Subject: Robot for stacking filled sacks on pallets

Hello,

We build handling machines and sell them to mills, feed plants and cement packers, mostly through line integrators. Many still stack sacks by hand. We want a floor-standing palletizing robot arm, complete with its sack gripper. We expect to sell 200 a year. It is a middle-priced machine: cost matters, but a stopped line costs the user more.

It has to carry 120 kg, gripper included, at a reach of 3,195 mm, and serve pallets all the way round. Sacks are paper or woven plastic, dusty, 20 to 50 kg, up to 400 mm wide and 600 mm long, and 110 to 160 mm thick. They arrive on roller conveyors with 60 mm rollers at 113 mm pitch, and must stay level. We need six sacks a minute over two shifts. If power or air fails, neither arm nor sack may drop.

The robot goes on steel stands that are already in the lines. Their tops are 1 m square, with four M20 threads on a 260 by 670 mm rectangle and no access from below. Everything above the stand may weigh 1,500 kg at most. A truck with 120 by 50 mm forks must be able to lift the robot. Users also fit tools of their own, so the tool face needs the ISO 9409-1 pattern on a 160 mm circle with six M10 threads.

The plant supplies 400 V three-phase and air at 6 bar. The control cabinet is a separate project. Protection is IP65.

We have machining, gear cutting, sheet metal, welding, painting and assembly in house. Outside we can buy castings, forgings, extrusions, mouldings, rubber parts, heat treatment and electronics.

Please send us a design with your reasons.

Regards,
Product management

# The design

**What a sack at full stretch asks for**

A 50 kg sack leaves 70 kg for the gripper, which I estimate at 55 kg. The payload alone loads the shoulder with 120 × 9.81 × 2.845 m = 3.3 kN m. I allow 180 kg for the upper arm, 140 kg for the forearm and 80 kg for the wrist, with centres 0.65, 1.75 and 2.7 m out. They add 5.7 kN m, so the shoulder must hold about 9 kN m.

**Five axes, with a driven wrist**

A level sack needs three movements and a turn about the vertical, so the forearm needs no roll. Parallelogram rods could hold the flange level without a motor. They would need two rod stages, about 1,350 and 1,220 mm long, with a link at the elbow and bearings exposed to dust. I drive the wrist instead. This costs a motor and reducer, and makes level a task for the controller.

The shoulder stands 350 mm ahead of the column's axis and its arm stops 5° above level. Reach is 350 + 1,350 cos 5° + 1,220 + 280 = 3,195 mm.

**Taking the weight off the shoulder**

A 32 N m motor through 210:1 at 80 % efficiency gives 5.4 kN m continuously, too little for 9 kN m. A larger drive would spend most of its torque holding dead weight. A coil spring would have to store about 7 kJ, some 35 kg of spring steel before its housing.

I use an oil cylinder with two gas accumulators. Bore 60 and rod 35 give 1,865 mm², so 180 bar pulls 33.6 kN. With the arm lowered the lever is 197 mm, which returns 6.6 kN m and leaves about 2.4 kN m for the motor. When the arm leans back past the vertical, the pull acts the other way, against the arm's own weight. A 250 bar rupture disc guards against overfilling.

The cylinder pulls about 155 mm outboard of the shoulder bearings' middle, a tilting moment of 5.2 kN m. The reducer's supplier must confirm its bearings for that.

**What each joint gives**

Two motor sizes cover five axes, each motor with a resolver and a spring-applied brake. Cycloidal reducers are bought whole, and their paired angular-contact bearings carry the joints.

- Axis 1: 32 × 186.7 × 0.8 = 4.8 kN m, peak 11.9. The stretched arm has about 2,800 kg m², so peak torque reaches 124°/s in about half a second.
- Axis 2: 5.4 kN m against 2.4 at full stretch, and an estimated 4 with the arm leaning right back, where the balance outweighs it.
- Axis 3: 32 × 200 × 0.8 = 5.1 kN m against about 3.4.
- Axis 5: 10 × 140 × 0.8 = 1.1 kN m against about 0.45.
- Axis 6: 10 × 112 × 0.8 = 0.9 kN m. Gravity asks nothing here; the motor is shared with axis 5.

Axes 1 and 6 have hollow reducers, so that cables and air pass through the middle. Their motors stand beside the passage and drive through spur gears. These are of 42CrMo4 with hobbed, induction-hardened teeth.

**Iron to the elbow, aluminium beyond**

At 200 a year, sand casting gives hollow links with bosses and cable rooms for a modest pattern cost. Welded links would need many shaped plates and stress relief before boring. Base, column and upper arm are ductile iron. Forearm and wrist are A356 in temper T6, because their mass acts at the longest lever; iron of the same shape would weigh about 2.6 times as much. Reducer and motor seats are machined and honed after casting.

At the elbow, friction under the carrier's screws is not enough. Twelve M16 screws on a 69 mm radius, at 80 kN preload and friction of 0.12, hold 12 × 80 × 0.12 × 0.069 = 7.9 kN m. The drive peaks at 12.8. Four 16 mm spring pins on a 90 mm radius take the rest, about 14 kN each. The wrist joint has four 12 mm pins for the same reason.

**A stop that allows more than a turn**

Serving pallets all round takes ±185°, which a fixed stop cannot allow. A dog under the column meets a polyurethane block that slides 204 mm in a pocket of the base before it bears on the end wall. Peak motor torque puts 11,950 / 0.31 = 39 kN on the dog. Axes 2, 3 and 5 have fixed buffers.

**Carrying the sack from below**

Suction cups leak on dusty paper and woven plastic, and side clamps depend on how firmly the sack is filled. Two forks that close underneath avoid both. Each has seven 15 mm tines at 113 mm pitch. They pass the 53 mm gaps between rollers with 19 mm on each side.

The inside is 464 mm wide and the combs are 693 mm long. Two hold-down bars press from 90 to 190 mm above the tines. A 63 mm air cylinder closes each fork with 1,680 N × 98 mm = 164 N m. Half of the 630 N sack allowance and a hold-down's 295 N try to open it with 315 × 0.126 + 295 × 0.106 = 71 N m. Detented valves and non-return valves keep the forks shut if supplies fail, but only until the trapped air leaks away. Each fork cylinder therefore has an end lock: when the fork is shut, a sprung pin drops into a groove in the piston's tail, and only the air that opens the fork lifts it. At rest the lock bears 71 / 0.098 = about 720 N; braking the arm adds to that, so it must hold as much as the cylinder pulls, 1,680 N. It is rated for 2,000 N.

The tines, rails, arms and plates are 6061 bar and plate. The frame is slotted profile, so fork positions can be adjusted.

**Getting onto the stand**

The stand's threads lie under the 830 mm foot, out of a spanner's reach. A 25 mm steel plate goes down first on four countersunk M20 screws, and seven M24 screws and an M24 stud hold the base to it. An emergency stop can tip the base with 13.4 kN m from the drive, 6.6 from the balance and 1.8 from the weight at the shoulder, about 22 kN m in all. About the foot's edge that pulls two of the stand's screws with 22 / (2 × 0.545) = 20 kN each; a countersunk M20 of class 8.8 holds over 100 kN. Windows 72 mm high and at least 153 mm wide take the truck's forks from behind, up to 760 mm past the foot's rear edge; there the stud at the front right stands in their way.

**Cables and hoses**

The harness makes a loose turn in the base that opens and closes with axis 1, then rises through the column. Conduits loop past shoulder and elbow. Axis 6 turns ±350°, so a rotary union with a slip ring passes air and signals, and no hose twists there. The arm's cables enter one cast box at the back through separate glands.

**Order of assembly and service**

Column, reducer 1 and base are joined on the bench and lowered onto the plate. The upper arm follows with its two reducers, then forearm, wrist, counterbalance, gripper, connector box and harness. The clamp plate at the shoulder goes on last, because it covers two earth screws. Each motor comes off with four screws. Motors 2, 3 and 5 take their brakes with them, so these joints need bolt-in locks. That need is missed: the locks and their seats on the links must be worked out for the arm's weight and the balance's pull. The gripper unplugs below the union. Gauge cartridges re-zero each axis after a motor change.

**Check against the brief**

- Reach 3,195 mm: met.
- 120 kg: met on static torque at every axis, with estimated link masses; dynamic duty to be tested.
- Pallets all round: met, 370°.
- Sack sizes and roller pitch: met, if 90 mm below the rollers' tops is free, since the opening tips dip 87 mm below the sack. A 50 kg sack makes 105 kg with the estimated gripper.
- Level sacks: the wrist's range allows them while the forearm points between 45° up and 120° down; accuracy to be tested.
- Six a minute over two shifts: to be tested. A stretched half turn takes about 2 s at peak torque, but motor torque falls toward full speed. Reducer life and motor heating at that pace are still to be worked out.
- No drop on failure: at rest the brakes must hold 4,000 / 210 = 19 N m on axis 2, 3,400 / 200 = 17 on axis 3 and 450 / 140 = 3.2 on axis 5. Their rating isn't specified yet and must go into the motors' order. The end locks hold the forks with 2,000 N against about 720 N at rest; to be tested, also with the arm braking.
- 1,500 kg: not shown yet. The parts weigh 1,423 kg as drawn, and I allow 25 kg for cables, hoses and oil. That leaves 52 kg for casting tolerance, joint locks and a stronger stop, so the robot must be weighed with them. A 50 kg sack makes the total 1,498 kg, and the full 120 kg on the tool face 1,448 − 55 + 120 = 1,513 kg, so whether the limit counts the load is to be confirmed.
- Stand and tool face: the patterns are met, but the rotary union stands 24 mm out of the face, so users' own tools need a slot that turns it by its flats, and room below for its plugs; tools without these need a spacer ring that provides both, with the same pattern, whose height and way out for hose and cable are still to be worked out. The four countersunk screws, ISO 10642 M20 × 50, come loose in the box and are still to be added to the parts list; they reach 25 mm into the stand, whose thread depth is to be confirmed.
- Fork truck: the windows fit, from behind only; lifting balance to be tested.
- 400 V and 6 bar: met; the motors generate 354 V at most at full speed, and the cylinders' forces above are for 6 bar.
- IP65: to be tested.
- 200 a year: the processes suit it.
- Cost: not costed.

Weak spots:

- The stretched arm at full speed carries about 6.5 kJ. The axis 1 stop is meant for motor torque, not for that, and its strength isn't worked out even for those 39 kN, so the controller and brakes must act first. In case they fail, dog, screws, block, pocket and the plate's hold on the stand must be worked out for this energy too and tested at full speed, which may cost a heavier base, with only about 50 kg left below the limit, and nothing if the limit counts the sack.
- The spur gears are not ground. Play in the axis 1 pair gives about 0.14 mm at full reach, harmless for sacks.
- If the lowered arm squeezes its end buffer, the balance piston's seal comes within an estimated 4 mm of the oil galleries; how far the buffer gives must be worked out before release.

The model below still lacks the joint locks, stronger axis 1 stop and spacer ring. It can't be released until it has all three, the ring because users fit tools of their own.

design.py (build123d, millimetres) builds the pieces and their assembly, and ends with product, the parts list, where each made piece names the folder of its shop programs. Its other words: bodies: what moves as one, the first standing still; joins: how the copies of a body hold; joints: a tree, each at 0 in the pose drawn; stops: copies that meet at the end of a range; loops: pins that close a linkage; couples: gears, screws, belts and cables; followers: pushed along until they touch; springs: their two ends; order: each copy with the way it comes from, and how far; show: about six seconds of the product at work; stands: false if it is held, hung or bolted down; mounted: what a wall, door or bench holds; pushed: stays until it is moved on; carries: the load of its use; yearly: how many are made in a year; spec: the ratings, loads, sizes and flows of such a product; drives: what moves each axis; tools: tool points with their payload; harnesses: wires and cables with their ends, holds and runs, cut to length. Part 1 of 5:

FILE: design.py
"""Five-axis palletizing robot, 120 kg at 3195 mm, on its floor plate, with a fork gripper for sacks.

Each link has its own frame: x along the link, y to the robot's left along the level axes, z up.
"""
import math
from bisect import bisect
from collections import defaultdict, namedtuple
from functools import cache
from itertools import accumulate

from build123d import *


# ---------------------------------------------------------------- axes and pose
SHOULDER_X, SHOULDER_Z = 350, 675
ARM_L, FOREARM_L = 1350, 1220
WRIST_X, WRIST_DROP = 280, 285
A1, A2, A3, A6 = -3.5, -138, 131, 3.5
RANGES = {1: (-185, 185), 2: (-140, -5), 3: (0, 155), 5: (-120, 45), 6: (-350, 350)}  # the controller's
PLATE_W, PLATE_T, PLATE_R = 1000, 25, 20

BASE = Pos(0, 0, PLATE_T) * Rot(0, 0, -90)
COLUMN = BASE * Rot(0, 0, -A1)
ARM = COLUMN * Pos(SHOULDER_X, 0, SHOULDER_Z) * Rot(0, A2, 0)
FOREARM = ARM * Pos(ARM_L, 0, 0) * Rot(0, A3, 0)
WRIST = FOREARM * Pos(FOREARM_L, 0, 0) * Rot(0, -A2 - A3, 0)
TOOL = WRIST * Pos(WRIST_X, 0, -WRIST_DROP) * Rot(0, 0, -A6)
UP, DOWN, LEFT, RIGHT, FRONT, BACK = (0, 0, 1), (0, 0, -1), (0, 1, 0), (0, -1, 0), (1, 0, 0), (-1, 0, 0)
SIDES = (-1, 1)

# ---------------------------------------------------------------- holes, seats and fits
PITCH = {3: 0.5, 4: 0.7, 5: 0.8, 6: 1, 8: 1.25, 10: 1.5, 12: 1.75, 16: 2, 20: 2.5, 24: 3}
CLEARANCE = {3: 3.4, 4: 4.5, 5: 5.5, 6: 6.6, 8: 9, 10: 11, 12: 13.5, 16: 17.5, 20: 22, 24: 25}
PLAY = 0.04  # comes off pins and rings that slip into their seats
PILOT_PLAY = 0.02  # comes off the pilots of motors and reducers, whose seats are H7
PRESS = 0.04  # of pegs and clamped seats
LEAD_IN = 1
STOCK = 4  # on cast faces that are machined
POINT = 0.3  # length of a drill's point, in diameters

Drilling = namedtuple("Drilling", "at along d depth tap thread pitch ream", defaults=(0, 0, 0, False))
# A seat's floor lies at `at`; cored: cast open above the floor; hole: open through it; honed: finished to H7 after milling
Seat = namedtuple("Seat", "name at up d high cored hole fit honed", defaults=(0, 0, False, False))


def tapped(spots, along, size, thread, pitch=None):
    pitch = pitch or PITCH[size]
    return [Drilling(at, along, round(size - pitch, 2), thread + math.ceil(3 * pitch), size, thread, pitch) for at in spots]


def earth_holes(spots, along):
    return tapped(spots, along, 6, 13)


def fixture_holes(spots, across):
    """Tapped from the right, and drilled in line through the left wall, which begins that far across"""
    return [h._replace(depth=40) for h in tapped(spots, LEFT, 8, 10)] + [Drilling((x, y + across, z), RIGHT, 6.75, 70) for x, y, z in spots]


def cleared(spots, along, size, depth):
    return [Drilling(at, along, CLEARANCE[size], depth + 1) for at in spots]


def reamed(spots, along, d, depth):
    return [Drilling(at, along, d, depth, ream=True) for at in spots]


def facing(at, z, x=None):
    """The place at `at` whose z points along `z`."""
    return Location(Plane(at, x or (LEFT if abs(z[0]) > 0.9 else tuple(Vector(FRONT) - Vector(z) * z[0])), z))


def polar(r, angle):
    return r * math.cos(math.radians(angle)), r * math.sin(math.radians(angle))


def spot(place, *at):
    """A point of that place, in the frame that the place is given in."""
    return tuple(round(v, 8) for v in (place * Pos(*at)).position)


def way(place, along):
    return tuple(round(v, 11) for v in (place * Pos(*along)).position - place.position)


def circle(place, r, count, z=0, first=0):
    return [spot(place, *polar(r, first + 360 * k / count), z) for k in range(count)]


def spun(profile, place=Location()):
    """The solid that an outline of (radius, z) sweeps about z."""
    return Solid.revolve(Face(Wire.make_polygon([(r, 0, z) for r, z in profile])), 360, Axis.Z).moved(place)


def ring(r0, r1, z0, z1):
    return [(r0, z0), (r1, z0), (r1, z1), (r0, z1)]


def broken(r0, r1, z0, z1, c=0.5):
    """A ring's outline with its edges chamfered."""
    inside = [(r0 + c, z1), (r0, z1 - c), (r0, z0 + c), (r0 + c, z0)] if r0 else [(0, z1), (0, z0)]
    return [(r1 - c, z0), (r1, z0 + c), (r1, z1 - c), (r1 - c, z1), *inside]


def outline(corners, plane=Plane.XY):
    """A sketch through corners (x, y) or (x, y, radius)."""
    face = Face(Wire.make_polygon([c[:2] for c in corners]))
    for x, y, radius in (c for c in corners if len(c) > 2):
        face = face.fillet_2d(radius, [face.vertices().sort_by_distance((x, y, 0))[0]])
    return plane * (face if face.normal_at().Z > 0 else -face)


# Features: each works on the part that is being built.
def turn(profile, place=Location(), mode=Mode.ADD):
    revolve(outline(profile, Plane.XZ).moved(place), Axis.Z.located(place), mode=mode)


def block(xs, ys, zs, mode=Mode.ADD):
    with Locations(tuple(sum(span) / 2 for span in (xs, ys, zs))):
        Box(*(abs(b - a) for a, b in (xs, ys, zs)), mode=mode)


def hexagon(flats, z0, z1, place=Location(), mode=Mode.ADD):
    extrude(outline([polar(flats / math.sqrt(3), 60 * k) for k in range(6)], Plane.XY.offset(z0)).moved(place), z1 - z0, mode=mode)


def blend(part, radius):
    """Rounds the seam that the last feature left."""
    fillet(part.edges(Select.NEW), radius)


def drill(*groups):
    for group in groups:
        bits = []
        for h in group:
            mouth = [(h.tap / 2, 0), (h.tap / 2, h.thread), (h.d / 2, h.thread)] if h.tap else [(h.d / 2, 0)]
            bits.append(spun([(0, -3), (mouth[0][0], -3), *mouth[1:], (h.d / 2, h.depth), (0, h.depth + POINT * h.d)], facing(h.at, h.along)))
        add(bits, mode=Mode.SUBTRACT)


def bore(seats):
    for s in seats:
        r = s.d / 2
        mouth = [(r, s.high - LEAD_IN), (r + LEAD_IN + 0.2, s.high + 0.2), (0, s.high + 0.2)] if s.fit else [(r, s.high), (0, s.high)]
        add(spun([(0, 0), (r, 0), *mouth], facing(s.at, s.up)), mode=Mode.SUBTRACT)


# ---------------------------------------------------------------- lofted bodies
def section(x, u0, u1, v0, v1, above, below, mid, slope, steps=16):
    """The outline across x: u0 to u1 wide at the parting `mid`, v0 to v1 along the pull; 2 is an ellipse, 6 nearly square."""
    u, half, edges = (u0 + u1) / 2, (u1 - u0) / 2, []
    for high, power in ((v1 - mid, above), (v0 - mid, below)):
        lean = min(slope * abs(high), 0.6 * half)
        turns = [k * math.pi / 400 for k in range(401)]
        rise = [abs(math.sin(t)) ** (2 / power) if 0 < k < 400 else 0 for k, t in enumerate(turns)]
        fine = [Vector(x, u + (half - lean * r) * math.copysign(abs(math.cos(t)) ** (2 / power), math.cos(t)), mid + high * r) for t, r in zip(turns, rise)]
        run = [0, *accumulate((b - a).length for a, b in zip(fine, fine[1:]))]
        spots = [(bisect(run, s := run[-1] * k / steps) - 1, s) for k in range(1, steps)]
        points = [fine[0], *(fine[i] + (fine[i + 1] - fine[i]) * ((s - run[i]) / (run[i + 1] - run[i])) for i, s in spots), fine[-1]]
        ways = [Vector(0, -lean, sign * high).normalized() * (run[-1] / steps) for sign in (1, -1)]
        edges.append(Edge.make_spline(points, ways, parameters=list(range(steps + 1)), scale=False))
    return Wire(edges)


def barrel(row, depth, edge):
    """Rows that close an end round an axis along the pull, with that much taken off its faces at the tip."""
    x, u0, u1, v0, v1, above, below, mid = row
    u = (u0 + u1) / 2
    return [(x + depth * (1 - math.sqrt(1 - f * f)), u + (u0 - u) * f, u + (u1 - u) * f, v0 + edge * (1 - f) ** 3, v1 - edge * (1 - f) ** 3,
             min(above, 2 + 5 * f), min(below, 2 + 5 * f), mid)
            for f in (0.12, 0.2, 0.3, 0.4, 0.5, 0.6, 0.7, 0.8, 0.87, 0.93, 0.97, 0.99, 1)]


def even(rows, count=36):
    """Rows at even steps, on curves that pass through the given ones and never overshoot them."""
    steps = [math.hypot(b[0] - a[0], max(abs(q - p) for p, q in zip(a[1:5], b[1:5]))) for a, b in zip(rows, rows[1:])]
    rates = [[(q - p) / h for p, q in zip(a, b)] for a, b, h in zip(rows, rows[1:], steps)]
    slopes = [rates[0], *([2 * p * q / (p + q) if p * q > 0 else 0 for p, q in zip(a, b)] for a, b in zip(rates, rates[1:])), rates[-1]]
    for i in range(count):
        s, k = i * sum(steps) / (count - 1), 0
        while k < len(steps) - 1 and s > steps[k]:
            s, k = s - steps[k], k + 1
        t, h = s / steps[k], steps[k]
        yield [(1 + 2 * t) * (1 - t) ** 2 * a + t * (1 - t) ** 2 * h * p + t * t * (3 - 2 * t) * b + t * t * (t - 1) * h * q
               for a, b, p, q in zip(rows[k], rows[k + 1], slopes[k], slopes[k + 1])]


def lofted(rows, mid=None, start=None, end=None, draft=2):
    """A smooth solid along x through rows (x, z0, z1, v0, v1, fullness at v1, fullness at v0); v runs to the right (-y).
    start, end: (radius, edge) closes that end as a barrel."""
    rows = [(*r, (r[3] + r[4]) / 2 if mid is None else mid) for r in rows]
    rows = (barrel(rows[0], *start) if start else rows[:1]) + rows[1:-1] + (barrel(rows[-1], -end[0], end[1])[::-1] if end else rows[-1:])
    rows = list(even(rows))
    near = [(rows[max(k - 1, 0)], rows[min(k + 1, len(rows) - 1)]) for k in range(len(rows))]
    steep = [min(math.hypot(1, max(abs(b[1] - a[1]), abs(b[2] - a[2])) / (b[0] - a[0])), 4) for a, b in near]
    return Solid.make_loft([Plane.XZ * section(*r, math.tan(math.radians(draft)) * s) for r, s in zip(rows, steep)])


def hollow(rows):
    """The room in a link, through rows (x, z0, z1, v0, v1, corner radius at v1, corner radius at v0)."""
    sections = [outline([(-v1, z0, right), (-v0, z0, left), (-v0, z1, left), (-v1, z1, right)], Plane.YZ.offset(x)) for x, z0, z1, v0, v1, right, left in rows]
    return Solid.make_loft([face.outer_wire() for face in sections], ruled=True)


# A motor's flange lies on z = 0 and its shaft points along z.
# shield: length of its round rear end; torque, amps: held without end; kw at rpm: its rated point; emf: volts per 1000 rpm; plugs: of power and of resolver; cable: mm2 and diameter
Motor = namedtuple("Motor", "side length flange pilot screw_r screw shaft shaft_l key shield cap sockets mouth torque amps kw rpm top_rpm emf plugs cable")
BIG = Motor(side=190, length=250, flange=16, pilot=180, screw_r=107.5, screw=12, shaft=32, shaft_l=58, key=(10, 3), shield=34, cap=16, sockets=(-146, -198), mouth=(-25, 1),
            torque=32, amps=22, kw=6.7, rpm=4000, top_rpm=4500, emf=88, plugs=(40, 23), cable=(6, 13.5))  # IEC 60072 flange FF215
SMALL = Motor(side=118, length=200, flange=12, pilot=110, screw_r=65, screw=8, shaft=19, shaft_l=50, key=(6, 2.5), shield=0, cap=3, sockets=(-58, -98), mouth=(8, -1),
              torque=10, amps=9, kw=3, rpm=5000, top_rpm=5800, emf=67, plugs=(23, 17), cable=(1.5, 9))  # IEC 60072 flange FF130
ELBOW = BIG._replace(mouth=(-16, -1))  # its sockets are swivelled down, and its cables hang in drip loops
MOTOR_PILOT_L = 3.5
MOTOR_SCREW_L = {1: 30, 2: 35, 3: 35, 5: 25, 6: 25}  # the holes for motors 1 and 6 end short of the oil under them

# A reducer's carrier face lies on z = 0; its case begins at `start`, and the case's pilot ends at `length`.
Reducer = namedtuple("Reducer", "body_r wall race start length flange_r flange gear case_screws carrier_screws hollow_r shaft_r ratio")
Screws = namedtuple("Screws", "r count size length")
RV1 = Reducer(215, 20, 22, 10, 112, 247, (32, 100), 12, Screws(233, 18, 12, 90), Screws(145, 12, 16, 55), 55, 76, 40)
RV2 = Reducer(190, 10, 20, 12, 114, 218, (44, 104), 14, Screws(204, 30, 12, 80), Screws(140, 18, 16, 55), 0, 16, 211)
RV3 = Reducer(138, 10, 18, 12, 95, 162, (35, 70), 12, Screws(150, 24, 10, 50), Screws(69, 12, 16, 60), 0, 14, 201)
RV5 = Reducer(103, 9, 14, 10, 80, 124, (38, 70), 10, Screws(114, 16, 8, 50), Screws(44, 9, 10, 35), 0, 9, 141)
RV6 = Reducer(115, 11, 14, -6, 80, 143, (-6, 50), 10, Screws(131, 12, 10, 70), Screws(64, 12, 10, 25), 32.5, 50, 28)
CARRIER_PILOT = 4  # depth to which a carrier sits in its link
CARRIER_DOWELS = {RV3: Screws(90, 4, 16, 40), RV5: Screws(62, 4, 12, 30)}  # spring pins, which share the torque with the screws where the link is aluminium

Stage = namedtuple("Stage", "module wheel pinion width web z bore screws")  # spur stage from a motor to a hollow reducer; z above the carrier face
STAGE1 = Stage(2.5, 112, 24, 22, 12, 130, 122, Screws(68.5, 8, 6, 25))
STAGE6 = Stage(2, 88, 22, 18, 10, 99, 76, Screws(44, 6, 5, 20))

# End stops: a polyurethane buffer lies along its path and is squeezed end on, some 3 degrees beyond the controller's range.
Buffer = namedtuple("Buffer", "d high stud stud_l")
BUFFER, SMALL_BUFFER = Buffer(52, 42, 12, 20), Buffer(30, 25, 8, 12)
Horn = namedtuple("Horn", "buffer r angle sense short")  # on a reducer's case; it faces anticlockwise (1) or clockwise, and its buffer ends that far short of the angle
OVERRUN, WRIST_STOP_ANGLE, WRIST_STOP_HALF = 3, -24, 16
HORNS = {RV2: (Horn(BUFFER, 266, -99, -1, 0), Horn(BUFFER, 250, 72, 1, 0)),
         RV5: tuple(Horn(SMALL_BUFFER, 143, WRIST_STOP_ANGLE - end - sense * OVERRUN, sense, WRIST_STOP_HALF) for end, sense in zip(RANGES[5], SIDES))}  # their buffers meet a rib of the wrist

# Zeroing: a cartridge on one link carries a sprung pin, which the gauge presses into a notch of the next link as that passes
Gauge = namedtuple("Gauge", "angle z r notch")  # about the reducer's axis; r: of the notched face
ZERO = {1: -20, 2: -120, 3: 110, 5: 0, 6: 0}  # where pin and notch meet
GAUGES = {RV1: Gauge(144, 77, RV1.flange_r, ZERO[1]), RV2: Gauge(150, 22, RV2.body_r, ZERO[2]), RV3: Gauge(108, 15, RV3.body_r, -ZERO[3]),
          RV5: Gauge(120, 20, RV5.body_r, -ZERO[5]), RV6: Gauge(150, 0, 100, ZERO[6])}
GAUGE_REACH, GAUGE_EAR, GAUGE_NOTCH = 29, 12, 1.5  # from the cartridge's seat to the notched face; the ear's thickness; the notch's depth


def carrier_r(rv):
    return rv.body_r - rv.wall - rv.race


def centres(stage):
    return stage.module * (stage.wheel + stage.pinion) / 2


def case_spots(rv, place, z):
    return circle(place, rv.case_screws.r, rv.case_screws.count, z, 180 / rv.case_screws.count)


def carrier_spots(rv, place, z):
    return circle(place, rv.carrier_screws.r, rv.carrier_screws.count, z, 180 / rv.carrier_screws.count)


def dowel_holes(rv, place, into):
    """Half of each dowel stands in the carrier, half in its link."""
    s = CARRIER_DOWELS[rv]
    return reamed(circle(place, s.r, s.count), way(place, into), s.size, s.length / 2 + 1)


def horn_seat(rv, horn):
    """Where a horn carries its buffer."""
    return Rot(0, 0, horn.angle) * facing((horn.r, -horn.sense * (horn.short + horn.buffer.high), rv.flange[1] - horn.buffer.d / 2 - 1), (0, horn.sense, 0))


def buffer_hole(place, buffer):
    return tapped([spot(place, 0, 0, 0)], way(place, DOWN), buffer.stud, buffer.stud_l + 4)


def gauge_seat(rv, place):
    g = GAUGES[rv]
    return place * Rot(0, 0, g.angle) * facing((g.r + GAUGE_REACH, 0, g.z), FRONT)


def gauge_hole(rv, place):
    return [h._replace(depth=GAUGE_EAR + 6) for h in tapped([spot(gauge_seat(rv, place), 0, 0, 0)], way(gauge_seat(rv, place), DOWN), 8, GAUGE_EAR + 4)]


def gauge_ear(rv, place, foot):
    """The cast ear that holds a zeroing cartridge beside a reducer's case."""
    g = GAUGES[rv]
    plan = [(*p, 3) for p in ring(g.r + GAUGE_REACH - GAUGE_EAR, g.r + GAUGE_REACH, -13, 13)]
    top, low = (outline([(u - grow * (u < g.r + GAUGE_REACH), v * (1 + grow / 6), r) for u, v, r in plan], Plane.XY.offset(z)) for z, grow in ((g.z + 8, 0), (foot, 1.5)))
    loft([face.moved(place * Rot(0, 0, g.angle)) for face in (low, top)], ruled=True)


def case_holes(rv, place):
    """The tapped circle in the link that a reducer's case is screwed to."""
    s = rv.case_screws
    return tapped(case_spots(rv, place, rv.flange[1]), way(place, UP), s.size, s.length - (rv.flange[1] - rv.flange[0]) + 3)


def case_seats(rv, place, face_d):
    """The face and pilot bore for a reducer's case."""
    down, room = way(place, DOWN), 2 * (rv.body_r - STOCK - 3)
    return [Seat("case face", spot(place, 0, 0, rv.flange[1]), down, face_d, STOCK + 1, 0, room),
            Seat("case pilot", spot(place, 0, 0, rv.length + 1), down, 2 * rv.body_r, rv.length + 1 - rv.flange[1], room, room, True, True)]


def gear_room(rv, place, top=None):
    """The cast oil space over a reducer's spur gears."""
    r, top = rv.body_r - STOCK, top or rv.length + rv.gear + 6
    turn([(0, rv.flange[1] - 10), (r, rv.flange[1] - 10), (r - 2, top, 6), (0, top)], place, Mode.SUBTRACT)


def motor_holes(motor, place, axis):
    return tapped(circle(place, motor.screw_r, 4, 0, 45), way(place, UP), motor.screw, MOTOR_SCREW_L[axis] - motor.flange + 3)


# ---------------------------------------------------------------- base
BASE_HALF, FOOT_T, FOOT_CORNER = 415, 29, 300
FOOT = [(358, 192, 50), (BASE_HALF, 256, 22), (BASE_HALF, FOOT_CORNER, 25), (FOOT_CORNER, BASE_HALF, 25), (228, BASE_HALF, 30), (190, 407, 30)]  # a quarter of its plan
RELIEF_HALF, RELIEF_HIGH = 208, 10  # the rim stands clear of the plate between the feet, in front and at the sides
# The body in plan at two heights: the middle of its front, the front's edge, the hollow of the dished corner, the side's edge
BASE_PLANS = {20: (348, (334, 228), (266, 286), (222, 398)), 230: (216, (204, 184), (136, 256), (62, 393))}
BASE_EDGE_R = 24
BASE_WALL, BASE_DECK, BASE_TOP, BASE_BOSS_R = 15, 206, 242, 205
WINDOW_R = 20
WINDOW = [(226, 96, WINDOW_R), (379, 96, WINDOW_R), (379, 168, WINDOW_R), (212, 168, WINDOW_R)]  # for the forks of a truck
SCOOP, SCOOP_SPLAY = {100: (226, 66), 250: (221, 96)}, 28  # in the front: its back and half its width there, at two heights
TOWER_BACK, TOWER_FRONT, TOWER_HALF, TOWER_TOP, TOWER_LEAN = -412, -256, 158, 328, 4
SLIDER_X, SLIDER_DEEP, SLIDER_W, SLIDER_R, SLIDER_TRAVEL, SLIDER_PLAY = -310, 80, 60, 12, 102, 0.5  # the trailing stop's buffer
POCKET_Z, POCKET_HALF = 232, SLIDER_TRAVEL + SLIDER_W / 2  # it slides in a pocket of the tower, and bears on that pocket's end walls
POCKET = [(SLIDER_X + x, y, SLIDER_R - 1) for x, y in ring(-SLIDER_DEEP / 2 - SLIDER_PLAY, SLIDER_DEEP / 2 + SLIDER_PLAY, -POCKET_HALF, POCKET_HALF)]
DOG_WAY = [(SLIDER_X, 246, 16), (-240, 246), (-240, 303), (SLIDER_X, 303, 16)]  # the window through which the dog passes
TOWER_EAR = [(-GAUGE_EAR, -14, 3), (0, -14, 3), (0, 18, 5), (28, 26), (14, 64), (-GAUGE_EAR - 6, 88)]  # in plan, from the seat of the zeroing cartridge
AT_RV1 = Pos(0, 0, BASE_TOP - CARRIER_PILOT)
AT_BOX = Pos(TOWER_BACK, 28, 0) * Rot(0, TOWER_LEAN, 0) * facing((0, 0, 160), BACK, LEFT)  # x to the left, y down, z out
BOX_W, BOX_H, BOX_D, BOX_WALL, BOX_FLOOR = 250, 240, 100, 18, 8
BOX_SCREWS = [(x * (BOX_W / 2 - 15), y * (BOX_H / 2 - 15)) for x in SIDES for y in SIDES]
CABLE_PORT = [(*p, WINDOW_R) for p in ring(-96, 90, -20, 105)]
ANCHORS = [(x * a, y * b) for a, b in ((365, 285), (285, 365)) for x in (1, -1) for y in SIDES]
BASE_CLAMP, BASE_EARTH = (-205, 0, 140), (-372, 104, TOWER_TOP)
BASE_PINS, DIAMOND_SHANK = [(x * 335, x * 335) for x in SIDES], 12  # a round pin and a diamond pin
LID_SCREWS = [(x, side * (TOWER_HALF + POCKET_HALF) / 2) for x in (-372, -276) for side in SIDES]
PLATE_FIXINGS, PLATE_SINK = [(x * 130, y * 335, 0) for x in SIDES for y in SIDES], 41  # for countersunk screws ISO 10642 M20x50 into the stand, packed loose
PLATE_HOLES = tapped([(*p, 0) for p in ANCHORS], DOWN, 24, PLATE_T + 6) + [h for p, d in zip(BASE_PINS, (20, DIAMOND_SHANK)) for h in reamed([(*p, 0)], DOWN, d, PLATE_T + 2)]
PLATE_FIXING_HOLES = cleared(PLATE_FIXINGS, DOWN, 20, PLATE_T)
BASE_SEATS = [Seat("deck underside", (0, 0, BASE_DECK), DOWN, 340, STOCK + 1, 0, 100),
              Seat("boss", (0, 0, BASE_TOP), UP, 2 * BASE_BOSS_R + 10, STOCK + 1, 0, 100),
              Seat("carrier pilot", spot(AT_RV1, 0, 0, 0), UP, 2 * carrier_r(RV1), CARRIER_PILOT, 0, 100, True, True),
              *[Seat("spot face", (*p, FOOT_T - 2), UP, 46, 8) for p in ANCHORS]]
BASE_HOLES = (cleared(carrier_spots(RV1, AT_RV1, 0), DOWN, 16, BASE_TOP - BASE_DECK) + reamed([(*p, 0) for p in BASE_PINS], UP, 20, FOOT_T + 2)
              + cleared([(*p, FOOT_T - 2) for p in ANCHORS], DOWN, 24, FOOT_T)
              + tapped([BASE_CLAMP], UP, 10, 18) + tapped([(*p, TOWER_TOP) for p in LID_SCREWS], DOWN, 8, 14) + earth_holes([BASE_EARTH], DOWN)
              + tapped([spot(AT_BOX, *p, 0) for p in BOX_SCREWS], way(AT_BOX, DOWN), 6, 14) + gauge_hole(RV1, AT_RV1))


def foot_outline():
    front = [(x, -y, r) for x, y, r in FOOT[::-1]] + FOOT
    return front + [(-x, -y, r) for x, y, r in front]


@cache
def base_cone(wall=0, below=0):
    """The flared body with its dished corners, under its sloping top; with a wall, the room inside it."""
    with BuildPart() as cone:
        for z, (front, *corner) in BASE_PLANS.items():
            edge, dish, side = [(x - wall * a, y - wall * b) for (x, y), (a, b) in zip(corner, ((1.2, 0.6), (1, 0.6), (0.8, 1)))]
            with BuildSketch(Plane.XY.offset(z)):
                with BuildLine():
                    ThreePointArc(edge, dish, side)
                    mirror(about=Plane.XZ)
                    ThreePointArc(edge, (front - 1.2 * wall, 0), (edge[0], -edge[1]))
                    mirror(about=Plane.YZ)
                    for hand in SIDES:
                        Line((side[0], hand * side[1]), (-side[0], hand * side[1]))
                make_face()
        loft(ruled=True)
        fillet([e for e in cone.edges() if e.bounding_box().size.Z > 100], BASE_EDGE_R - wall / 2)
        top = BASE_DECK - STOCK if wall else 224
        turn([(0, 0), (600, 0), (600, 154 - wall), (BASE_BOSS_R - 20, top), (0, top)], mode=Mode.INTERSECT)
        slope = cone.faces().filter_by(GeomType.CONE).sort_by(SortBy.AREA)[-1]
        fillet(slope.outer_wire().edges(), 14 - wall / 2)
        if below:
            extrude(cone.faces().sort_by(Axis.Z)[0], below)
    return cone.part


def scoop(wall):
    """Takes the scoop out of the base's front; with a wall, out of the room behind it."""
    run, wider = polar(200, SCOOP_SPLAY)
    with BuildPart(mode=Mode.PRIVATE) as cut:
        for z, (back, half) in SCOOP.items():
            x, y = back - wall, half + 0.7 * wall
            add(outline([(x, -y, 20 + wall), (x + run, -y - wider), (x + run, y + wider), (x, y, 20 + wall)], Plane.XY.offset(z - wall)))
        loft(ruled=True)
        fillet(cut.faces().sort_by(Axis.Z)[0].edges().sort_by(Axis.X)[:-1], 10 + wall)
    add(cut.part, mode=Mode.SUBTRACT)


def tower(wall, z0, z1, front):
    lean = math.tan(math.radians(TOWER_LEAN))
    with BuildPart() as body:
        for z in (z0, z1):
            back, half = TOWER_BACK + wall + z * lean, TOWER_HALF - wall + (TOWER_TOP - z) * 0.03
            add(outline([(back, -half, 14), (front - z * 0.02, -half, 8), (front - z * 0.02, half, 8), (back, half, 14)], Plane.XY.offset(z)))
        loft(ruled=True)
    return body.part


@cache
def base_outside():
    with BuildPart() as base:
        extrude(outline(foot_outline(), Plane.XY.offset(-STOCK)), FOOT_T + STOCK, taper=2)
        fillet(base.edges().group_by(Axis.Z)[-1], 4)
        add(base_cone())
        blend(base, 8)
        turn([(0, 200), (BASE_BOSS_R + 2, 200), (BASE_BOSS_R, BASE_TOP + STOCK), (0, BASE_TOP + STOCK)])
        blend(base, 8)
        add(tower(0, -STOCK, TOWER_TOP + STOCK, TOWER_FRONT + 5))
        extrude(outline(DOG_WAY, Plane.XZ), 200, both=True, mode=Mode.SUBTRACT)
        cored = [(x - math.copysign(STOCK - 1, x - SLIDER_X), y - math.copysign(STOCK - 1, y), r) for x, y, r in POCKET]
        extrude(-outline(cored, Plane.XY.offset(TOWER_TOP + STOCK)), TOWER_TOP - POCKET_Z, taper=1.5, mode=Mode.SUBTRACT)
        ear = Rot(0, 0, GAUGES[RV1].angle) * Pos(GAUGES[RV1].r + GAUGE_REACH, 0, DOG_WAY[-1][1])
        extrude(outline(TOWER_EAR).moved(ear), TOWER_TOP - 1 - ear.position.Z)
        scoop(0)
        blend(base, 8)
    return base.part


@cache
def base_relief():
    arch = [(-RELIEF_HALF - 12, -STOCK), (RELIEF_HALF + 12, -STOCK), (RELIEF_HALF, RELIEF_HIGH, 12), (-RELIEF_HALF, RELIEF_HIGH, 12)]
    with BuildPart() as relief:
        extrude(outline(arch, Plane.XZ), BASE_HALF + 20, both=True)
        extrude(outline(arch, Plane.YZ), BASE_HALF)
    return relief.part


@cache
def base_room():
    with BuildPart() as room:
        add(base_cone(BASE_WALL, 60))
        scoop(BASE_WALL)
        add([tower(22, -40, POCKET_Z - 22, -285), tower(24, -40, 180, -190)])
        turn(ring(0, 54, 150, BASE_TOP + 30))  # the guard tube's collar rests on its rim
        turn([(0, 0), (16, 0, 2), (24, 90), (0, 90)], Pos(BASE_CLAMP), Mode.SUBTRACT)
        extrude(outline(CABLE_PORT, Plane.XY.offset(-40)).moved(AT_BOX), 60)
        for side in SIDES:
            extrude(outline([(side * y, z, r) for y, z, r in WINDOW], Plane.YZ), 310, both=True)
        add(base_relief())
    return room.part


@cache
def base_casting():
    with BuildPart() as base:
        add(base_outside())
        add(base_room(), mode=Mode.SUBTRACT)
    return base.part


@cache
def make_base():
    with BuildPart() as base:
        add(base_casting())
        split(bisect_by=Plane.XY)
        block((-450, -240), (-200, 200), (TOWER_TOP, 400), Mode.SUBTRACT)
        extrude(outline(POCKET, Plane.XY.offset(POCKET_Z)), TOWER_TOP, mode=Mode.SUBTRACT)
        bore(BASE_SEATS)
        drill(BASE_HOLES)
    return base.part


PLATE_OUTLINE = [(x * PLATE_W / 2, y * PLATE_W / 2, PLATE_R) for x, y in ((-1, -1), (1, -1), (1, 1), (-1, 1))]


@cache
def make_floor_plate():
    with BuildPart() as plate:
        extrude(outline(PLATE_OUTLINE), -PLATE_T)
        chamfer(plate.edges().group_by(Axis.Z)[-1], LEAD_IN)
        drill(PLATE_HOLES)
        with Locations(*PLATE_FIXINGS):
            CounterSinkHole(CLEARANCE[20] / 2, PLATE_SINK / 2, counter_sink_angle=90)
    return plate.part


# ---------------------------------------------------------------- column
RING_R, COLUMN_FOOT, DECK_Z = RV1.flange_r, BASE_TOP - CARRIER_PILOT + RV1.flange[1], 425
HEAD_R, HEAD_Y, HEAD_FLOOR, HEAD_RECESS_R, COLUMN_PARTING = 241, (-16, 98), 12, 182, -4
AT_RV2 = facing((SHOULDER_X, -18, SHOULDER_Z), RIGHT)
MOTOR1_ANGLE = 115
AT_MOTOR1 = Rot(0, 0, MOTOR1_ANGLE) * facing((centres(STAGE1), 0, DECK_Z), DOWN, LEFT)
AT_MOTOR2 = facing((SHOULDER_X, HEAD_FLOOR, SHOULDER_Z), RIGHT, UP)
PIVOT, BALANCE_Y, TAIL_FACE = (-440, 612), -240, -199.5  # the counterbalance's rear pin
TAIL = [(-506, 546, 678, 105, 183, 4, 4), (-400, 536, 680, 103, 178, 4, 4), (-310, 495, 672, 96, 156, 4, 4), (-230, 418, 676, 88, 146, 4, 4),
        (-160, 385, 686, 80, 140, 4, 4), (-70, 380, 704, 62, 132, 4, 4), (0, 380, 735, 30, 112, 4, 4), (70, 380, 778, -22, 62, 4, 4),
        (140, 380, 822, -60, 16, 4, 4), (230, 400, 858, -75, 4, 4, 4)]
CRADLE = {384: [(40, -196, 40), (150, -160, 50), (236, -52, 22), (236, 60), (40, 60)],
          412: [(50, -196, 40), (170, -168, 50), (312, -72, 22), (312, 50), (50, 50)],
          478: [(150, -120, 40), (220, -124, 50), (346, -74, 22), (346, 40), (150, 40)]}  # the shelf under reducer 2, in plan at three heights
# The ends of the cradle, which the buffers of axis 2 meet: x runs outward along the face, y square to it.
ANVILS = [AT_RV2 * Rot(0, 0, horn.angle - end + horn.sense * OVERRUN) * Pos(horn.r, 0) for horn, end in zip(HORNS[RV2], RANGES[2][::-1])]
ANVIL_OUTLINES = ([(-36, 0, 9), (34, 0, 18), (24, -96), (-36, -96)], [(-22, 0, 9), (34, 0, 12), (60, 110), (-22, 110)])
COLUMN_PAD, COLUMN_PAD_X, COLUMN_PAD_Z = -250, (-108, -42), 372
COLUMN_CLAMP, TAIL_CLAMP, COLUMN_PLUG = (-190, -10, 458), (-130, -68, 650), (130, 140, 424)
SEAL1_D, SEAL1_W, SEAL1_Z = 130, 12, 399
NECK_POCKET = [(114, 436, 14), (280, 424, 14), (296, 456, 14), (114, 592, 14)]
CRADLE_POCKET = [(174, -104, 14), (214, -104, 14), (262, -70, 14), (262, -36, 14), (174, -36, 14)]
REAR_PIN_LOCK = (PIVOT[0], TAIL_FACE + 11, PIVOT[1] + 49)  # set screw
COLUMN_SEATS = [*case_seats(RV1, AT_RV1, 2 * RING_R + 40),
                Seat("motor face", spot(AT_MOTOR1, 0, 0, 0), UP, 256, STOCK + 12, 0, BIG.pilot - 14),
                Seat("motor pilot", spot(AT_MOTOR1, 0, 0, 8), UP, BIG.pilot, 8, BIG.pilot - 14, 80, True, True),
                Seat("clamp boss", COLUMN_CLAMP, UP, 40, STOCK + 1), Seat("plug boss", COLUMN_PLUG, UP, 40, STOCK + 1),
                Seat("seal face", (0, 0, SEAL1_Z), DOWN, SEAL1_D + 10, STOCK + 1, 0, 110),
                Seat("seal seat", (0, 0, SEAL1_Z + SEAL1_W), DOWN, SEAL1_D, SEAL1_W, 110, 110, True),
                Seat("carrier boss", spot(AT_RV2, 0, 0, CARRIER_PILOT), RIGHT, 410, STOCK + 7, 0, BIG.pilot - 14),
                Seat("carrier pilot", spot(AT_RV2, 0, 0, 0), RIGHT, 2 * carrier_r(RV2), CARRIER_PILOT, 0, BIG.pilot - 14, True, True),
                Seat("pin boss", (PIVOT[0], TAIL_FACE, PIVOT[1]), RIGHT, 110, STOCK + 1),
                Seat("pin seat", (PIVOT[0], TAIL_FACE + 58, PIVOT[1]), RIGHT, 50, 58, 0, 0, True),
                Seat("clamp boss", TAIL_CLAMP, LEFT, 34, STOCK + 1),
                Seat("motor face", spot(AT_MOTOR2, 0, 0, 0), LEFT, 316, STOCK + 1, 0, BIG.pilot - 14),
                Seat("motor pilot", spot(AT_MOTOR2, 0, 0, 8), LEFT, BIG.pilot, 8, BIG.pilot - 14, BIG.pilot - 14, True, True),
                *[Seat("bracket pad", (x, COLUMN_PAD, COLUMN_PAD_Z), RIGHT, 44, STOCK + 1) for x in COLUMN_PAD_X]]
COLUMN_HOLES = (case_holes(RV1, AT_RV1) + motor_holes(BIG, AT_MOTOR1, 1) + tapped(circle(AT_MOTOR2, BIG.screw_r, 4, 0, 45), RIGHT, 12, 34)
                + cleared(carrier_spots(RV2, AT_RV2, 0), LEFT, 16, 32) + gauge_hole(RV2, AT_RV2) + tapped([COLUMN_CLAMP], DOWN, 10, 18) + tapped([TAIL_CLAMP], RIGHT, 6, 12)
                + tapped([COLUMN_PLUG], DOWN, 16, 14, 1.5) + [Drilling(COLUMN_PLUG, DOWN, 10, 32)] + tapped([REAR_PIN_LOCK], DOWN, 8, 27)
                + tapped([(x, COLUMN_PAD, COLUMN_PAD_Z) for x in COLUMN_PAD_X], LEFT, 10, 18))


def boss(at, up, d, depth, stock=STOCK, slope=0.1, mode=Mode.ADD):
    """A drafted cast boss whose finished face lies at `at`."""
    turn([(0, -depth), (d / 2 + slope * (depth + stock), -depth), (d / 2, stock, 2), (0, stock)], facing(at, up), mode)


def draft_tip(x, side, parting):
    """Slopes the flat at the tip of a barrel away from the parting."""
    corners = [(x - 0.5 * side, -parting), *[(x + dx * side, dy - parting) for dx, dy in ((-5, 150), (20, 150), (20, -150), (-5, -150))]]
    extrude(outline(corners), 70, both=True, mode=Mode.SUBTRACT)


def tangent(centre, r, point, side):
    """Where a line from the point touches the circle."""
    dx, dy = point[0] - centre[0], point[1] - centre[1]
    x, y = polar(r, math.degrees(math.atan2(dy, dx) + side * math.acos(r / math.hypot(dx, dy))))
    return centre[0] + x, centre[1] + y


def drop(centre, r, corners, plane):
    """A circle drawn out by its tangents to the corners, which run anticlockwise."""
    a, b = tangent(centre, r, corners[0], -1), tangent(centre, r, corners[-1], 1)
    with BuildSketch() as sketch:
        with BuildLine():
            sides = Polyline(a, *corners, b)
            TangentArc(b, a, tangent=sides % 1)
        make_face()
    face = sketch.face()
    return plane * (face if face.normal_at().Z > 0 else -face)


@cache
def column_head():
    with BuildPart() as head:
        extrude(-drop((SHOULDER_X, SHOULDER_Z), HEAD_R, [(75, 372), (222, 372)], Plane.XZ.offset(-HEAD_Y[0])), HEAD_Y[1] - HEAD_Y[0], taper=1.2)
        for side, radius in ((-1, 26), (0, 12)):
            fillet([e for e in head.faces().sort_by(Axis.Y)[side].edges() if e.center().Z > 380], radius)
    return head.part


def column_anvil(place, corners):
    with BuildPart() as anvil:
        extrude(-outline(corners, Plane.XY.offset(RV2.flange[1] + 4)), RV2.flange[1] + 16, taper=-1.2)
        fillet(anvil.edges().group_by(Axis.Z)[-1], 8)
    return anvil.part.moved(place)


@cache
def column_cradle():
    with BuildPart() as cradle:
        loft([outline(corners, Plane.XY.offset(z)) for z, corners in CRADLE.items()], ruled=True)
        fillet([e for e in cradle.edges().filter_by(Plane.XY) if e.center().Z > 400 and e.center().Y < 20], 12)
    return cradle.part


@cache
def column_casting():
    with BuildPart() as column:
        turn([(0, COLUMN_FOOT - STOCK), (RING_R, COLUMN_FOOT - STOCK), (RING_R - 1, 398, 22), (150, DECK_Z - 3, 60), (0, DECK_Z - 3)])
        add(column_head())
        blend(column, 16)
        add(lofted(TAIL, start=(66, 12)))
        blend(column, 14)
        add(column_cradle())
        boss(spot(AT_RV2, 0, 0, CARRIER_PILOT), RIGHT, 396, 20)
        boss(spot(AT_MOTOR1, 0, 0, 0), UP, 246, 45, slope=0.03)
        boss((0, 0, DECK_Z), UP, 150, 20)
        boss((PIVOT[0], TAIL_FACE, PIVOT[1]), RIGHT, 96, 45)
        blend(column, 6)
        boss((PIVOT[0] + 5, -144, 690), UP, 56, 35, 0)  # lifting pad
        boss(COLUMN_CLAMP, UP, 30, 56)
        boss(TAIL_CLAMP, LEFT, 26, 24)
        boss(COLUMN_PLUG, UP, 30, 22)
        for x in COLUMN_PAD_X:
            boss((x, COLUMN_PAD, COLUMN_PAD_Z), RIGHT, 34, 42)
            blend(column, 4)
        extrude(outline([(-48, 352, 9), (48, 352, 9), (48, 372, 9), (-48, 372, 9)], Plane.YZ.offset(235)).rotate(Axis.Z, -50), 16)  # gauge pad
        blend(column, 3)
        gear_room(RV1, AT_RV1, STAGE1.z + STAGE1.width + 5)
        turn([(0, 380), (59, 380), (59, DECK_Z + STOCK), (72, DECK_Z + STOCK), (84, 900), (0, 900)], mode=Mode.SUBTRACT)  # cable passage
        turn([(0, -30), (BIG.pilot / 2 - STOCK, -30), (BIG.pilot / 2 - STOCK, 4), (42, 4), (40, 50), (0, 50)], AT_MOTOR1, Mode.SUBTRACT)
        turn([(0, -200), (HEAD_RECESS_R + 30, -200), (HEAD_RECESS_R, -STOCK, 18), (BIG.pilot / 2 - STOCK + 0.5, -STOCK), (BIG.pilot / 2 - STOCK, HEAD_FLOOR - COLUMN_PARTING),
              (BIG.pilot / 2 - STOCK + 1.5, 60), (0, 60)], AT_MOTOR2, Mode.SUBTRACT)
        turn([(0, -52), (17, -52, 5), (20, 10), (0, 10)], facing((PIVOT[0], TAIL_FACE, PIVOT[1]), RIGHT), Mode.SUBTRACT)
        extrude(outline(NECK_POCKET, Plane.XZ.offset(-HEAD_Y[1] - 1)), HEAD_Y[1] - 2, taper=4, mode=Mode.SUBTRACT)
        turn([(0, 14), (226, 14, 5), (232, 260), (0, 260)], AT_RV2, Mode.SUBTRACT)  # the cradle clears the reducer and the arm's hub
        blend(column, 8)
        add([column_anvil(*anvil) for anvil in zip(ANVILS, ANVIL_OUTLINES)])
        extrude(outline(CRADLE_POCKET, Plane.XY.offset(428)), 120, mode=Mode.SUBTRACT)
        gauge_ear(RV2, AT_RV2, -4)
    return column.part


@cache
def make_column():
    with BuildPart() as column:
        add(column_casting())
        bore(COLUMN_SEATS)
        drill(COLUMN_HOLES)
    return column.part


# ---------------------------------------------------------------- upper arm
ARM_PARTING, ARM_WALL = 262, 10
ARM_ROWS = [(-110, -196, 225, 134, 322, 6, 6), (10, -208, 262, 134, 336, 6, 6), (110, -200, 232, 136, 356, 6, 6), (250, -178, 188, 150, 386, 6, 5),
            (450, -150, 152, 178, 420, 5.5, 5), (650, -133, 136, 196, 438, 5, 5), (900, -127, 130, 202, 438, 5, 5), (1100, -134, 138, 196, 424, 5, 5),
            (1250, -150, 150, 188, 404, 5, 6), (1510, -160, 160, 186, 396, 5, 7)]
ARM_ROOM = [(-20, -96, 92, 182, 300, 36, 44), (112, -126, 150, 182, 340, 50, 44),
            *[(x, z0 + ARM_WALL + 3, z1 - ARM_WALL - 3, max(v0 + ARM_WALL, 182), v1 - ARM_WALL - 6, 88, 44) for x, z0, z1, v0, v1, *_ in ARM_ROWS[3:8]],
            (1200, -128, 128, 232, 384, 74, 42), (1330, -96, 96, 246, 340, 52, 26)]
ARM_RV2 = facing((0, -18, 0), RIGHT)
ARM_RV3 = facing((ARM_L, -110, 0), RIGHT)
HUB_R, HUB_FACE, HUB_DISH_R = 218, 184, 168
ARCH = {172: [(-95, -290), (-55, -210), (20, -166), (100, -118), (146, -30), (130, 62), (52, 118), (-22, 146), (-56, 205), (-34, 256), (40, 300)],
        245: [(-14, -290), (10, -214), (56, -169), (98, -118), (116, -30), (92, 58), (28, 116), (-28, 150), (-56, 205), (-34, 256), (42, 300)],
        310: [(60, -290), (62, -217), (80, -171), (92, -118), (84, -30), (54, 55), (6, 114), (-32, 153), (-52, 205), (-30, 256), (46, 300)],
        350: [(130, -290), (114, -219), (110, -172), (106, -118), (92, -30), (64, 54), (20, 114), (-14, 154), (-32, 205), (-12, 256), (60, 300)],
        385: [(220, -290), (190, -220), (172, -172), (160, -118), (144, -30), (118, 54), (76, 114), (42, 154), (22, 205), (38, 256), (100, 300)]}
ELBOW_FACE = Pos(ARM_L, -360, 0) * Rot(0, 0, 17) * facing((0, 0, 0), RIGHT)  # the slanted face round the cable opening
ELBOW_OPENING_R = 112
CRANK, FORK_GAP, FORK_FACE, CRANK_FACE = (10, 205), 62, -305, -142  # the counterbalance's front pin
FLUTE = [(330, -30, 30, 405, 450, 2, 2), (480, -44, 44, 415, 470, 2, 3), (650, -48, 48, 428, 480, 2, 3.5), (880, -42, 42, 429, 480, 2, 3.5),
         (1000, -30, 30, 424, 470, 2, 3), (1055, -10, 10, 429, 455, 2, 2)]
ARM_PADS = [(255, 387, 78, 10), (1085, 425, 72, -5)]  # x, height, half length, slope
ARM_BOSSES = [(x, -v, side * z) for x, v, z in ((475, 428, 80), (616, 440, 84)) for side in SIDES]
ARM_BRACKET = [(62, -190, -53), (40, -190, 31)]
ARM_EARTHS = [(72, -180, -22), (52, -180, -10)]  # behind the clamp plate
ELBOW_STOP, ELBOW_STOP_D = (1140, -135, 28), 46  # meets the forearm's buffers
ARM_SEATS = [*case_seats(RV2, ARM_RV2, 2 * HUB_R + 60), *case_seats(RV3, ARM_RV3, 2 * RV3.flange_r + 10),
             Seat("pin head", (CRANK[0], FORK_FACE, CRANK[1]), RIGHT, 58, STOCK + 1),
             Seat("outer pin seat", (CRANK[0], BALANCE_Y - FORK_GAP / 2 + 1, CRANK[1]), RIGHT, 40, BALANCE_Y - FORK_GAP / 2 + 1 - FORK_FACE, fit=True),
             Seat("inner pin seat", (CRANK[0], BALANCE_Y + FORK_GAP / 2 + 32, CRANK[1]), RIGHT, 40, 33)]
GATE_FLAT = ARM_L + 156  # where the gate is milled off
ARM_HOLDS = ARM_BOSSES + [(x, -v - 3, side * 40) for x, v, *_ in ARM_PADS for side in SIDES]
ARM_FIXTURE = fixture_holes(ARM_HOLDS, 260)
FRONT_PIN_LOCK = (CRANK[0], BALANCE_Y + FORK_GAP / 2 + 16, CRANK[1] + 44)  # set screw
ARM_HOLES = (case_holes(RV2, ARM_RV2) + case_holes(RV3, ARM_RV3) + tapped(ARM_BRACKET, LEFT, 10, 18) + earth_holes(ARM_EARTHS, LEFT)
             + cleared([spot(Pos(FRONT_PIN_LOCK), 0, 0, 24)], DOWN, 8, 23) + tapped([FRONT_PIN_LOCK], DOWN, 8, 29))


@cache
def arm_arch():
    """What the hood over the shoulder leaves open."""
    with BuildPart() as arch:
        for v, points in ARCH.items():
            with BuildSketch(Plane.XZ.offset(v)):
                with BuildLine():
                    Spline(*points)
                    Polyline(points[-1], (-300, 300), (-300, -290), points[0])
                make_face()
        loft()
    return arch.part


@cache
def arm_outside():
    with BuildPart() as arm:
        add(lofted(ARM_ROWS, ARM_PARTING, end=(160, 14), draft=3))
        draft_tip(ARM_ROWS[-1][0] - 1, 1, ARM_PARTING)
        add(arm_arch(), mode=Mode.SUBTRACT)
        turn(ring(0, 400, 0, 200), ELBOW_FACE, Mode.SUBTRACT)
        blend(arm, 16)
        add(lofted(FLUTE), mode=Mode.SUBTRACT)
        blend(arm, 14)
        for z, grow in ((-4, 2), (1, 5)):  # rebate round the cable opening
            with BuildSketch(Plane(ELBOW_FACE).offset(z)):
                Ellipse(ELBOW_OPENING_R + 6 + grow, ELBOW_OPENING_R + grow)
        loft(ruled=True, mode=Mode.SUBTRACT)
        block((-130, -58), (-176, -120), (-260, -120), Mode.SUBTRACT)  # the hood runs out into the hub's rim
        foot = 18 + RV2.flange[1] - STOCK
        turn([(0, foot), (HUB_R - 1, foot), (HUB_R, 160, 5), (HUB_R - 16, 164, 4), (HUB_R - 20, HUB_FACE + 4, 7), (HUB_DISH_R + 8, HUB_FACE + 4, 7),
              (HUB_DISH_R, HUB_FACE - 7, 7), (0, HUB_FACE - 7)], facing((0, 0, 0), RIGHT))
        extrude(outline([polar(200, 218), (*polar(252, 229), 14), polar(200, 240)], Plane.XZ.offset(128)), 28, taper=3)  # lug on the hub's rim
        boss(spot(ARM_RV3, 0, 0, RV3.flange[1]), LEFT, 2 * RV3.flange_r, ARM_PARTING + ARM_RV3.position.Y - RV3.flange[1], slope=0.02)
        boss(ELBOW_STOP, LEFT, ELBOW_STOP_D, 70, 0)
        boss((CRANK[0], CRANK_FACE, CRANK[1]), LEFT, 132, 60, 0, 0.03)
        for x, v, half, slope in ARM_PADS:
            pad = Pos(x, -v, 0) * Rot(0, 0, -slope) * facing((0, 0, 0), RIGHT)
            extrude(outline([(a * 20, b * half, 19) for a, b in ((-1, -1), (1, -1), (1, 1), (-1, 1))], Plane.XY.offset(-9)).moved(pad), 12, taper=20)
        for at in ARM_BOSSES:
            boss(at, RIGHT, 26, 20, 0, 0)
        for at in ARM_BRACKET:
            boss(at, RIGHT, 28, 20, 0, 0.2)
        for at in ARM_EARTHS:
            boss(at, RIGHT, 18, 12, 0, 0.2)
        turn([(0, STOCK), (36, STOCK, 4), (39, 60), (0, 60)], facing((CRANK[0], FORK_FACE, CRANK[1]), RIGHT), Mode.SUBTRACT)  # wide enough for the collet nut
        gear_room(RV2, ARM_RV2)
        gear_room(RV3, ARM_RV3)
    return arm.part


@cache
def arm_room():
    with BuildPart() as room:
        add(hollow(ARM_ROOM))
        turn([(0, 240), (ELBOW_OPENING_R - 8, 240, 20), (ELBOW_OPENING_R, 440), (0, 440)], facing((ARM_L, 0, 0), RIGHT))
        for spots, d in ((ARM_BRACKET, 36), (ARM_EARTHS, 24)):
            for at in spots:
                boss(at, RIGHT, d, 20, 2, 0.2, Mode.SUBTRACT)
    return room.part


@cache
def arm_fork():
    """The gap in which the counterbalance's rod eye swings."""
    with BuildPart() as gap:
        x, z = CRANK
        extrude(outline([(x - 130, z - 72), (x + 42, z - 60, 50), (x + 190, z + 20), (x + 190, z + 100), (x - 130, z + 100)], Plane.XZ.offset(-BALANCE_Y)), FORK_GAP / 2, both=True)
    return gap.part


@cache
def arm_casting():
    with BuildPart() as arm:
        add(arm_outside())
        add([arm_room(), arm_fork()], mode=Mode.SUBTRACT)
    return arm.part


@cache
def make_upper_arm():
    with BuildPart() as arm:
        add(arm_casting())
        block((GATE_FLAT, GATE_FLAT + 20), (-400, 1 - ARM_PARTING), (-60, 60), Mode.SUBTRACT)
        bore(ARM_SEATS)
        drill(ARM_HOLES + ARM_FIXTURE)
    return arm.part


# ---------------------------------------------------------------- forearm
FOREARM_PARTING, FOREARM_WALL, FOREARM_FACE = 30, 14, -100
FOREARM_ROWS = [(-170, -166, 166, -70, 110, 6, 5), (130, -152, 170, -70, 110, 6, 5), (290, -116, 174, -62, 110, 6, 4), (450, -88, 175, -54, 110, 6, 3.5),
                (620, -66, 175, -46, 110, 6, 3.5), (810, -58, 176, -36, 110, 6, 3.5), (980, -72, 179, -20, 110, 6, 3.5), (1100, -112, 180, -4, 110, 6, 4),
                (1368, -140, 162, 2, 110, 6, 5)]

FOREARM_ROOM = [(150, -112, 150, -54, 84, 54, 70),
                *[(x, z0 + FOREARM_WALL + 8, z1 - FOREARM_WALL, v0 + FOREARM_WALL, -FOREARM_FACE - FOREARM_WALL, 34, 34 - v0) for x, z0, z1, v0, *_ in FOREARM_ROWS[2:7]],
                (1085, -50, 156, 22, 86, 22, 38)]
CREASE = [(60, -215), (210, -128), (340, -78), (550, -38), (740, -29), (920, -42), (1080, -82), (1230, -160)]  # where the right face breaks into the bevel under the arch
FORE_RV3 = facing((0, -110, 0), RIGHT)
FORE_RV5 = facing((FOREARM_L, 75, 0), RIGHT)
AT_MOTOR3 = facing((0, 52, 0), RIGHT, FRONT)
ELBOW_FLOOR = -74
FORE_WINDOW, FORE_WINDOW_R = (1106, 54), 68
FORE_DIMPLE, FORE_PLUG = (1161, FOREARM_FACE, -66), (1292, -106, 60)
FORE_PADS = [(450, 38), (896, 41)]
FORE_CLAMPS, FORE_CLAMP_TURN = [(386, -106, 104), (940, -106, 88)], -12  # the second points down at the wrist
TAB_T, TAB_SCREWS = 3, [(side * 14, -34, 0) for side in SIDES]  # the first clamp stands on a tab with two screws, as the wrist's does
FORE_TAB = [spot(facing(FORE_CLAMPS[0], RIGHT), *at) for at in TAB_SCREWS]
FORE_BRACKET = [(x, -112, 158) for x in (128, 172)]
EARTH_STUDS = [(186, -106, z) for z in (80, 53)]
BUFFER3 = (194, -146, -34)
# The heel carries the buffer for the stretched elbow: x runs outward through the upper arm's stop, z to the right
HEEL_R = math.hypot(ELBOW_STOP[0] - ARM_L, ELBOW_STOP[2])
HEEL_AT = facing((0, BUFFER3[1], 0), RIGHT) * Rot(0, 0, math.degrees(math.atan2(ELBOW_STOP[2], ELBOW_STOP[0] - ARM_L)) - OVERRUN) * Pos(HEEL_R, -BUFFER.high - ELBOW_STOP_D / 2 - 2)
HEEL, HEEL_WEB = [(-38, -56, 10), (-20, -70, 10), (24, -36, 20), (30, 0, 6), (-30, 0, 6)], [(-120, -80), (-20, -66), (0, 0), (-90, 0)]
HEEL_DRAFT = 1.5
HEEL_BUFFER = HEEL_AT * Rot(HEEL_DRAFT, 0, 0) * facing((0, 0, 0), LEFT)
FOREARM_SEATS = [Seat("carrier boss", spot(FORE_RV3, 0, 0, CARRIER_PILOT), RIGHT, 270, STOCK + 1, 0, 60),
                 Seat("carrier pilot", spot(FORE_RV3, 0, 0, 0), RIGHT, 2 * carrier_r(RV3), CARRIER_PILOT, 0, 60, True, True),
                 *[Seat("pad", at, RIGHT, 36, STOCK + 1) for at in (*FORE_TAB, FORE_CLAMPS[1], *FORE_BRACKET, *EARTH_STUDS)], Seat("plug boss", FORE_PLUG, RIGHT, 50, STOCK + 1),
                 *case_seats(RV5, FORE_RV5, 2 * RV5.flange_r + 16),
                 Seat("motor face", spot(AT_MOTOR3, 0, 0, 0), LEFT, 256, STOCK + 1, 0, BIG.pilot - 14),
                 Seat("motor pilot", spot(AT_MOTOR3, 0, 0, 8), LEFT, BIG.pilot, 8, BIG.pilot - 14, BIG.pilot - 14, True, True),
                 Seat("screw floor", (0, ELBOW_FLOOR, 0), LEFT, BIG.pilot - 10, STOCK + 1, 0, 60)]
FOREARM_HOLES = (case_holes(RV5, FORE_RV5) + motor_holes(BIG, AT_MOTOR3, 3) + cleared(carrier_spots(RV3, FORE_RV3, 0), LEFT, 16, 38) + dowel_holes(RV3, FORE_RV3, DOWN)
                 + tapped(FORE_CLAMPS[1:] + FORE_BRACKET, LEFT, 10, 18) + tapped(FORE_TAB, LEFT, 8, 14) + earth_holes(EARTH_STUDS, LEFT) + gauge_hole(RV3, FORE_RV3)
                 + buffer_hole(facing(BUFFER3, DOWN), BUFFER) + buffer_hole(HEEL_BUFFER, BUFFER)
                 + tapped([FORE_PLUG], LEFT, 16, 14, 1.5) + [Drilling(FORE_PLUG, LEFT, 10, 80)])
FOREARM_FIXTURE = fixture_holes([(x, FOREARM_FACE - 5, z) for x, z in FORE_PADS], 165)


@cache
def forearm_bevel():
    with BuildPart() as bevel:
        for v, fall in ((104, -2), (FOREARM_PARTING + 6, 46)):
            points = [(x, z - fall) for x, z in CREASE]
            with BuildSketch(Plane.XZ.offset(v)):
                with BuildLine():
                    Spline(*points)
                    Polyline(points[-1], (points[-1][0], -320), (points[0][0], -320), points[0])
                make_face()
        loft(ruled=True)
    return bevel.part


@cache
def forearm_heel():
    rise = -BUFFER3[1] - FOREARM_PARTING
    parting = Plane((0, rise * math.tan(math.radians(HEEL_DRAFT)), -rise))
    with BuildPart() as heel:
        for corners, high in ((HEEL, rise + BUFFER.d / 2 + 4), (HEEL_WEB, -FOREARM_FACE - FOREARM_PARTING - 12)):
            extrude(outline(corners, parting), high, taper=HEEL_DRAFT)
            extrude(-outline(corners, parting), 8, taper=HEEL_DRAFT)
        fillet(heel.edges().group_by(Axis.Z)[-1], 2)
    return heel.part.moved(HEEL_AT)
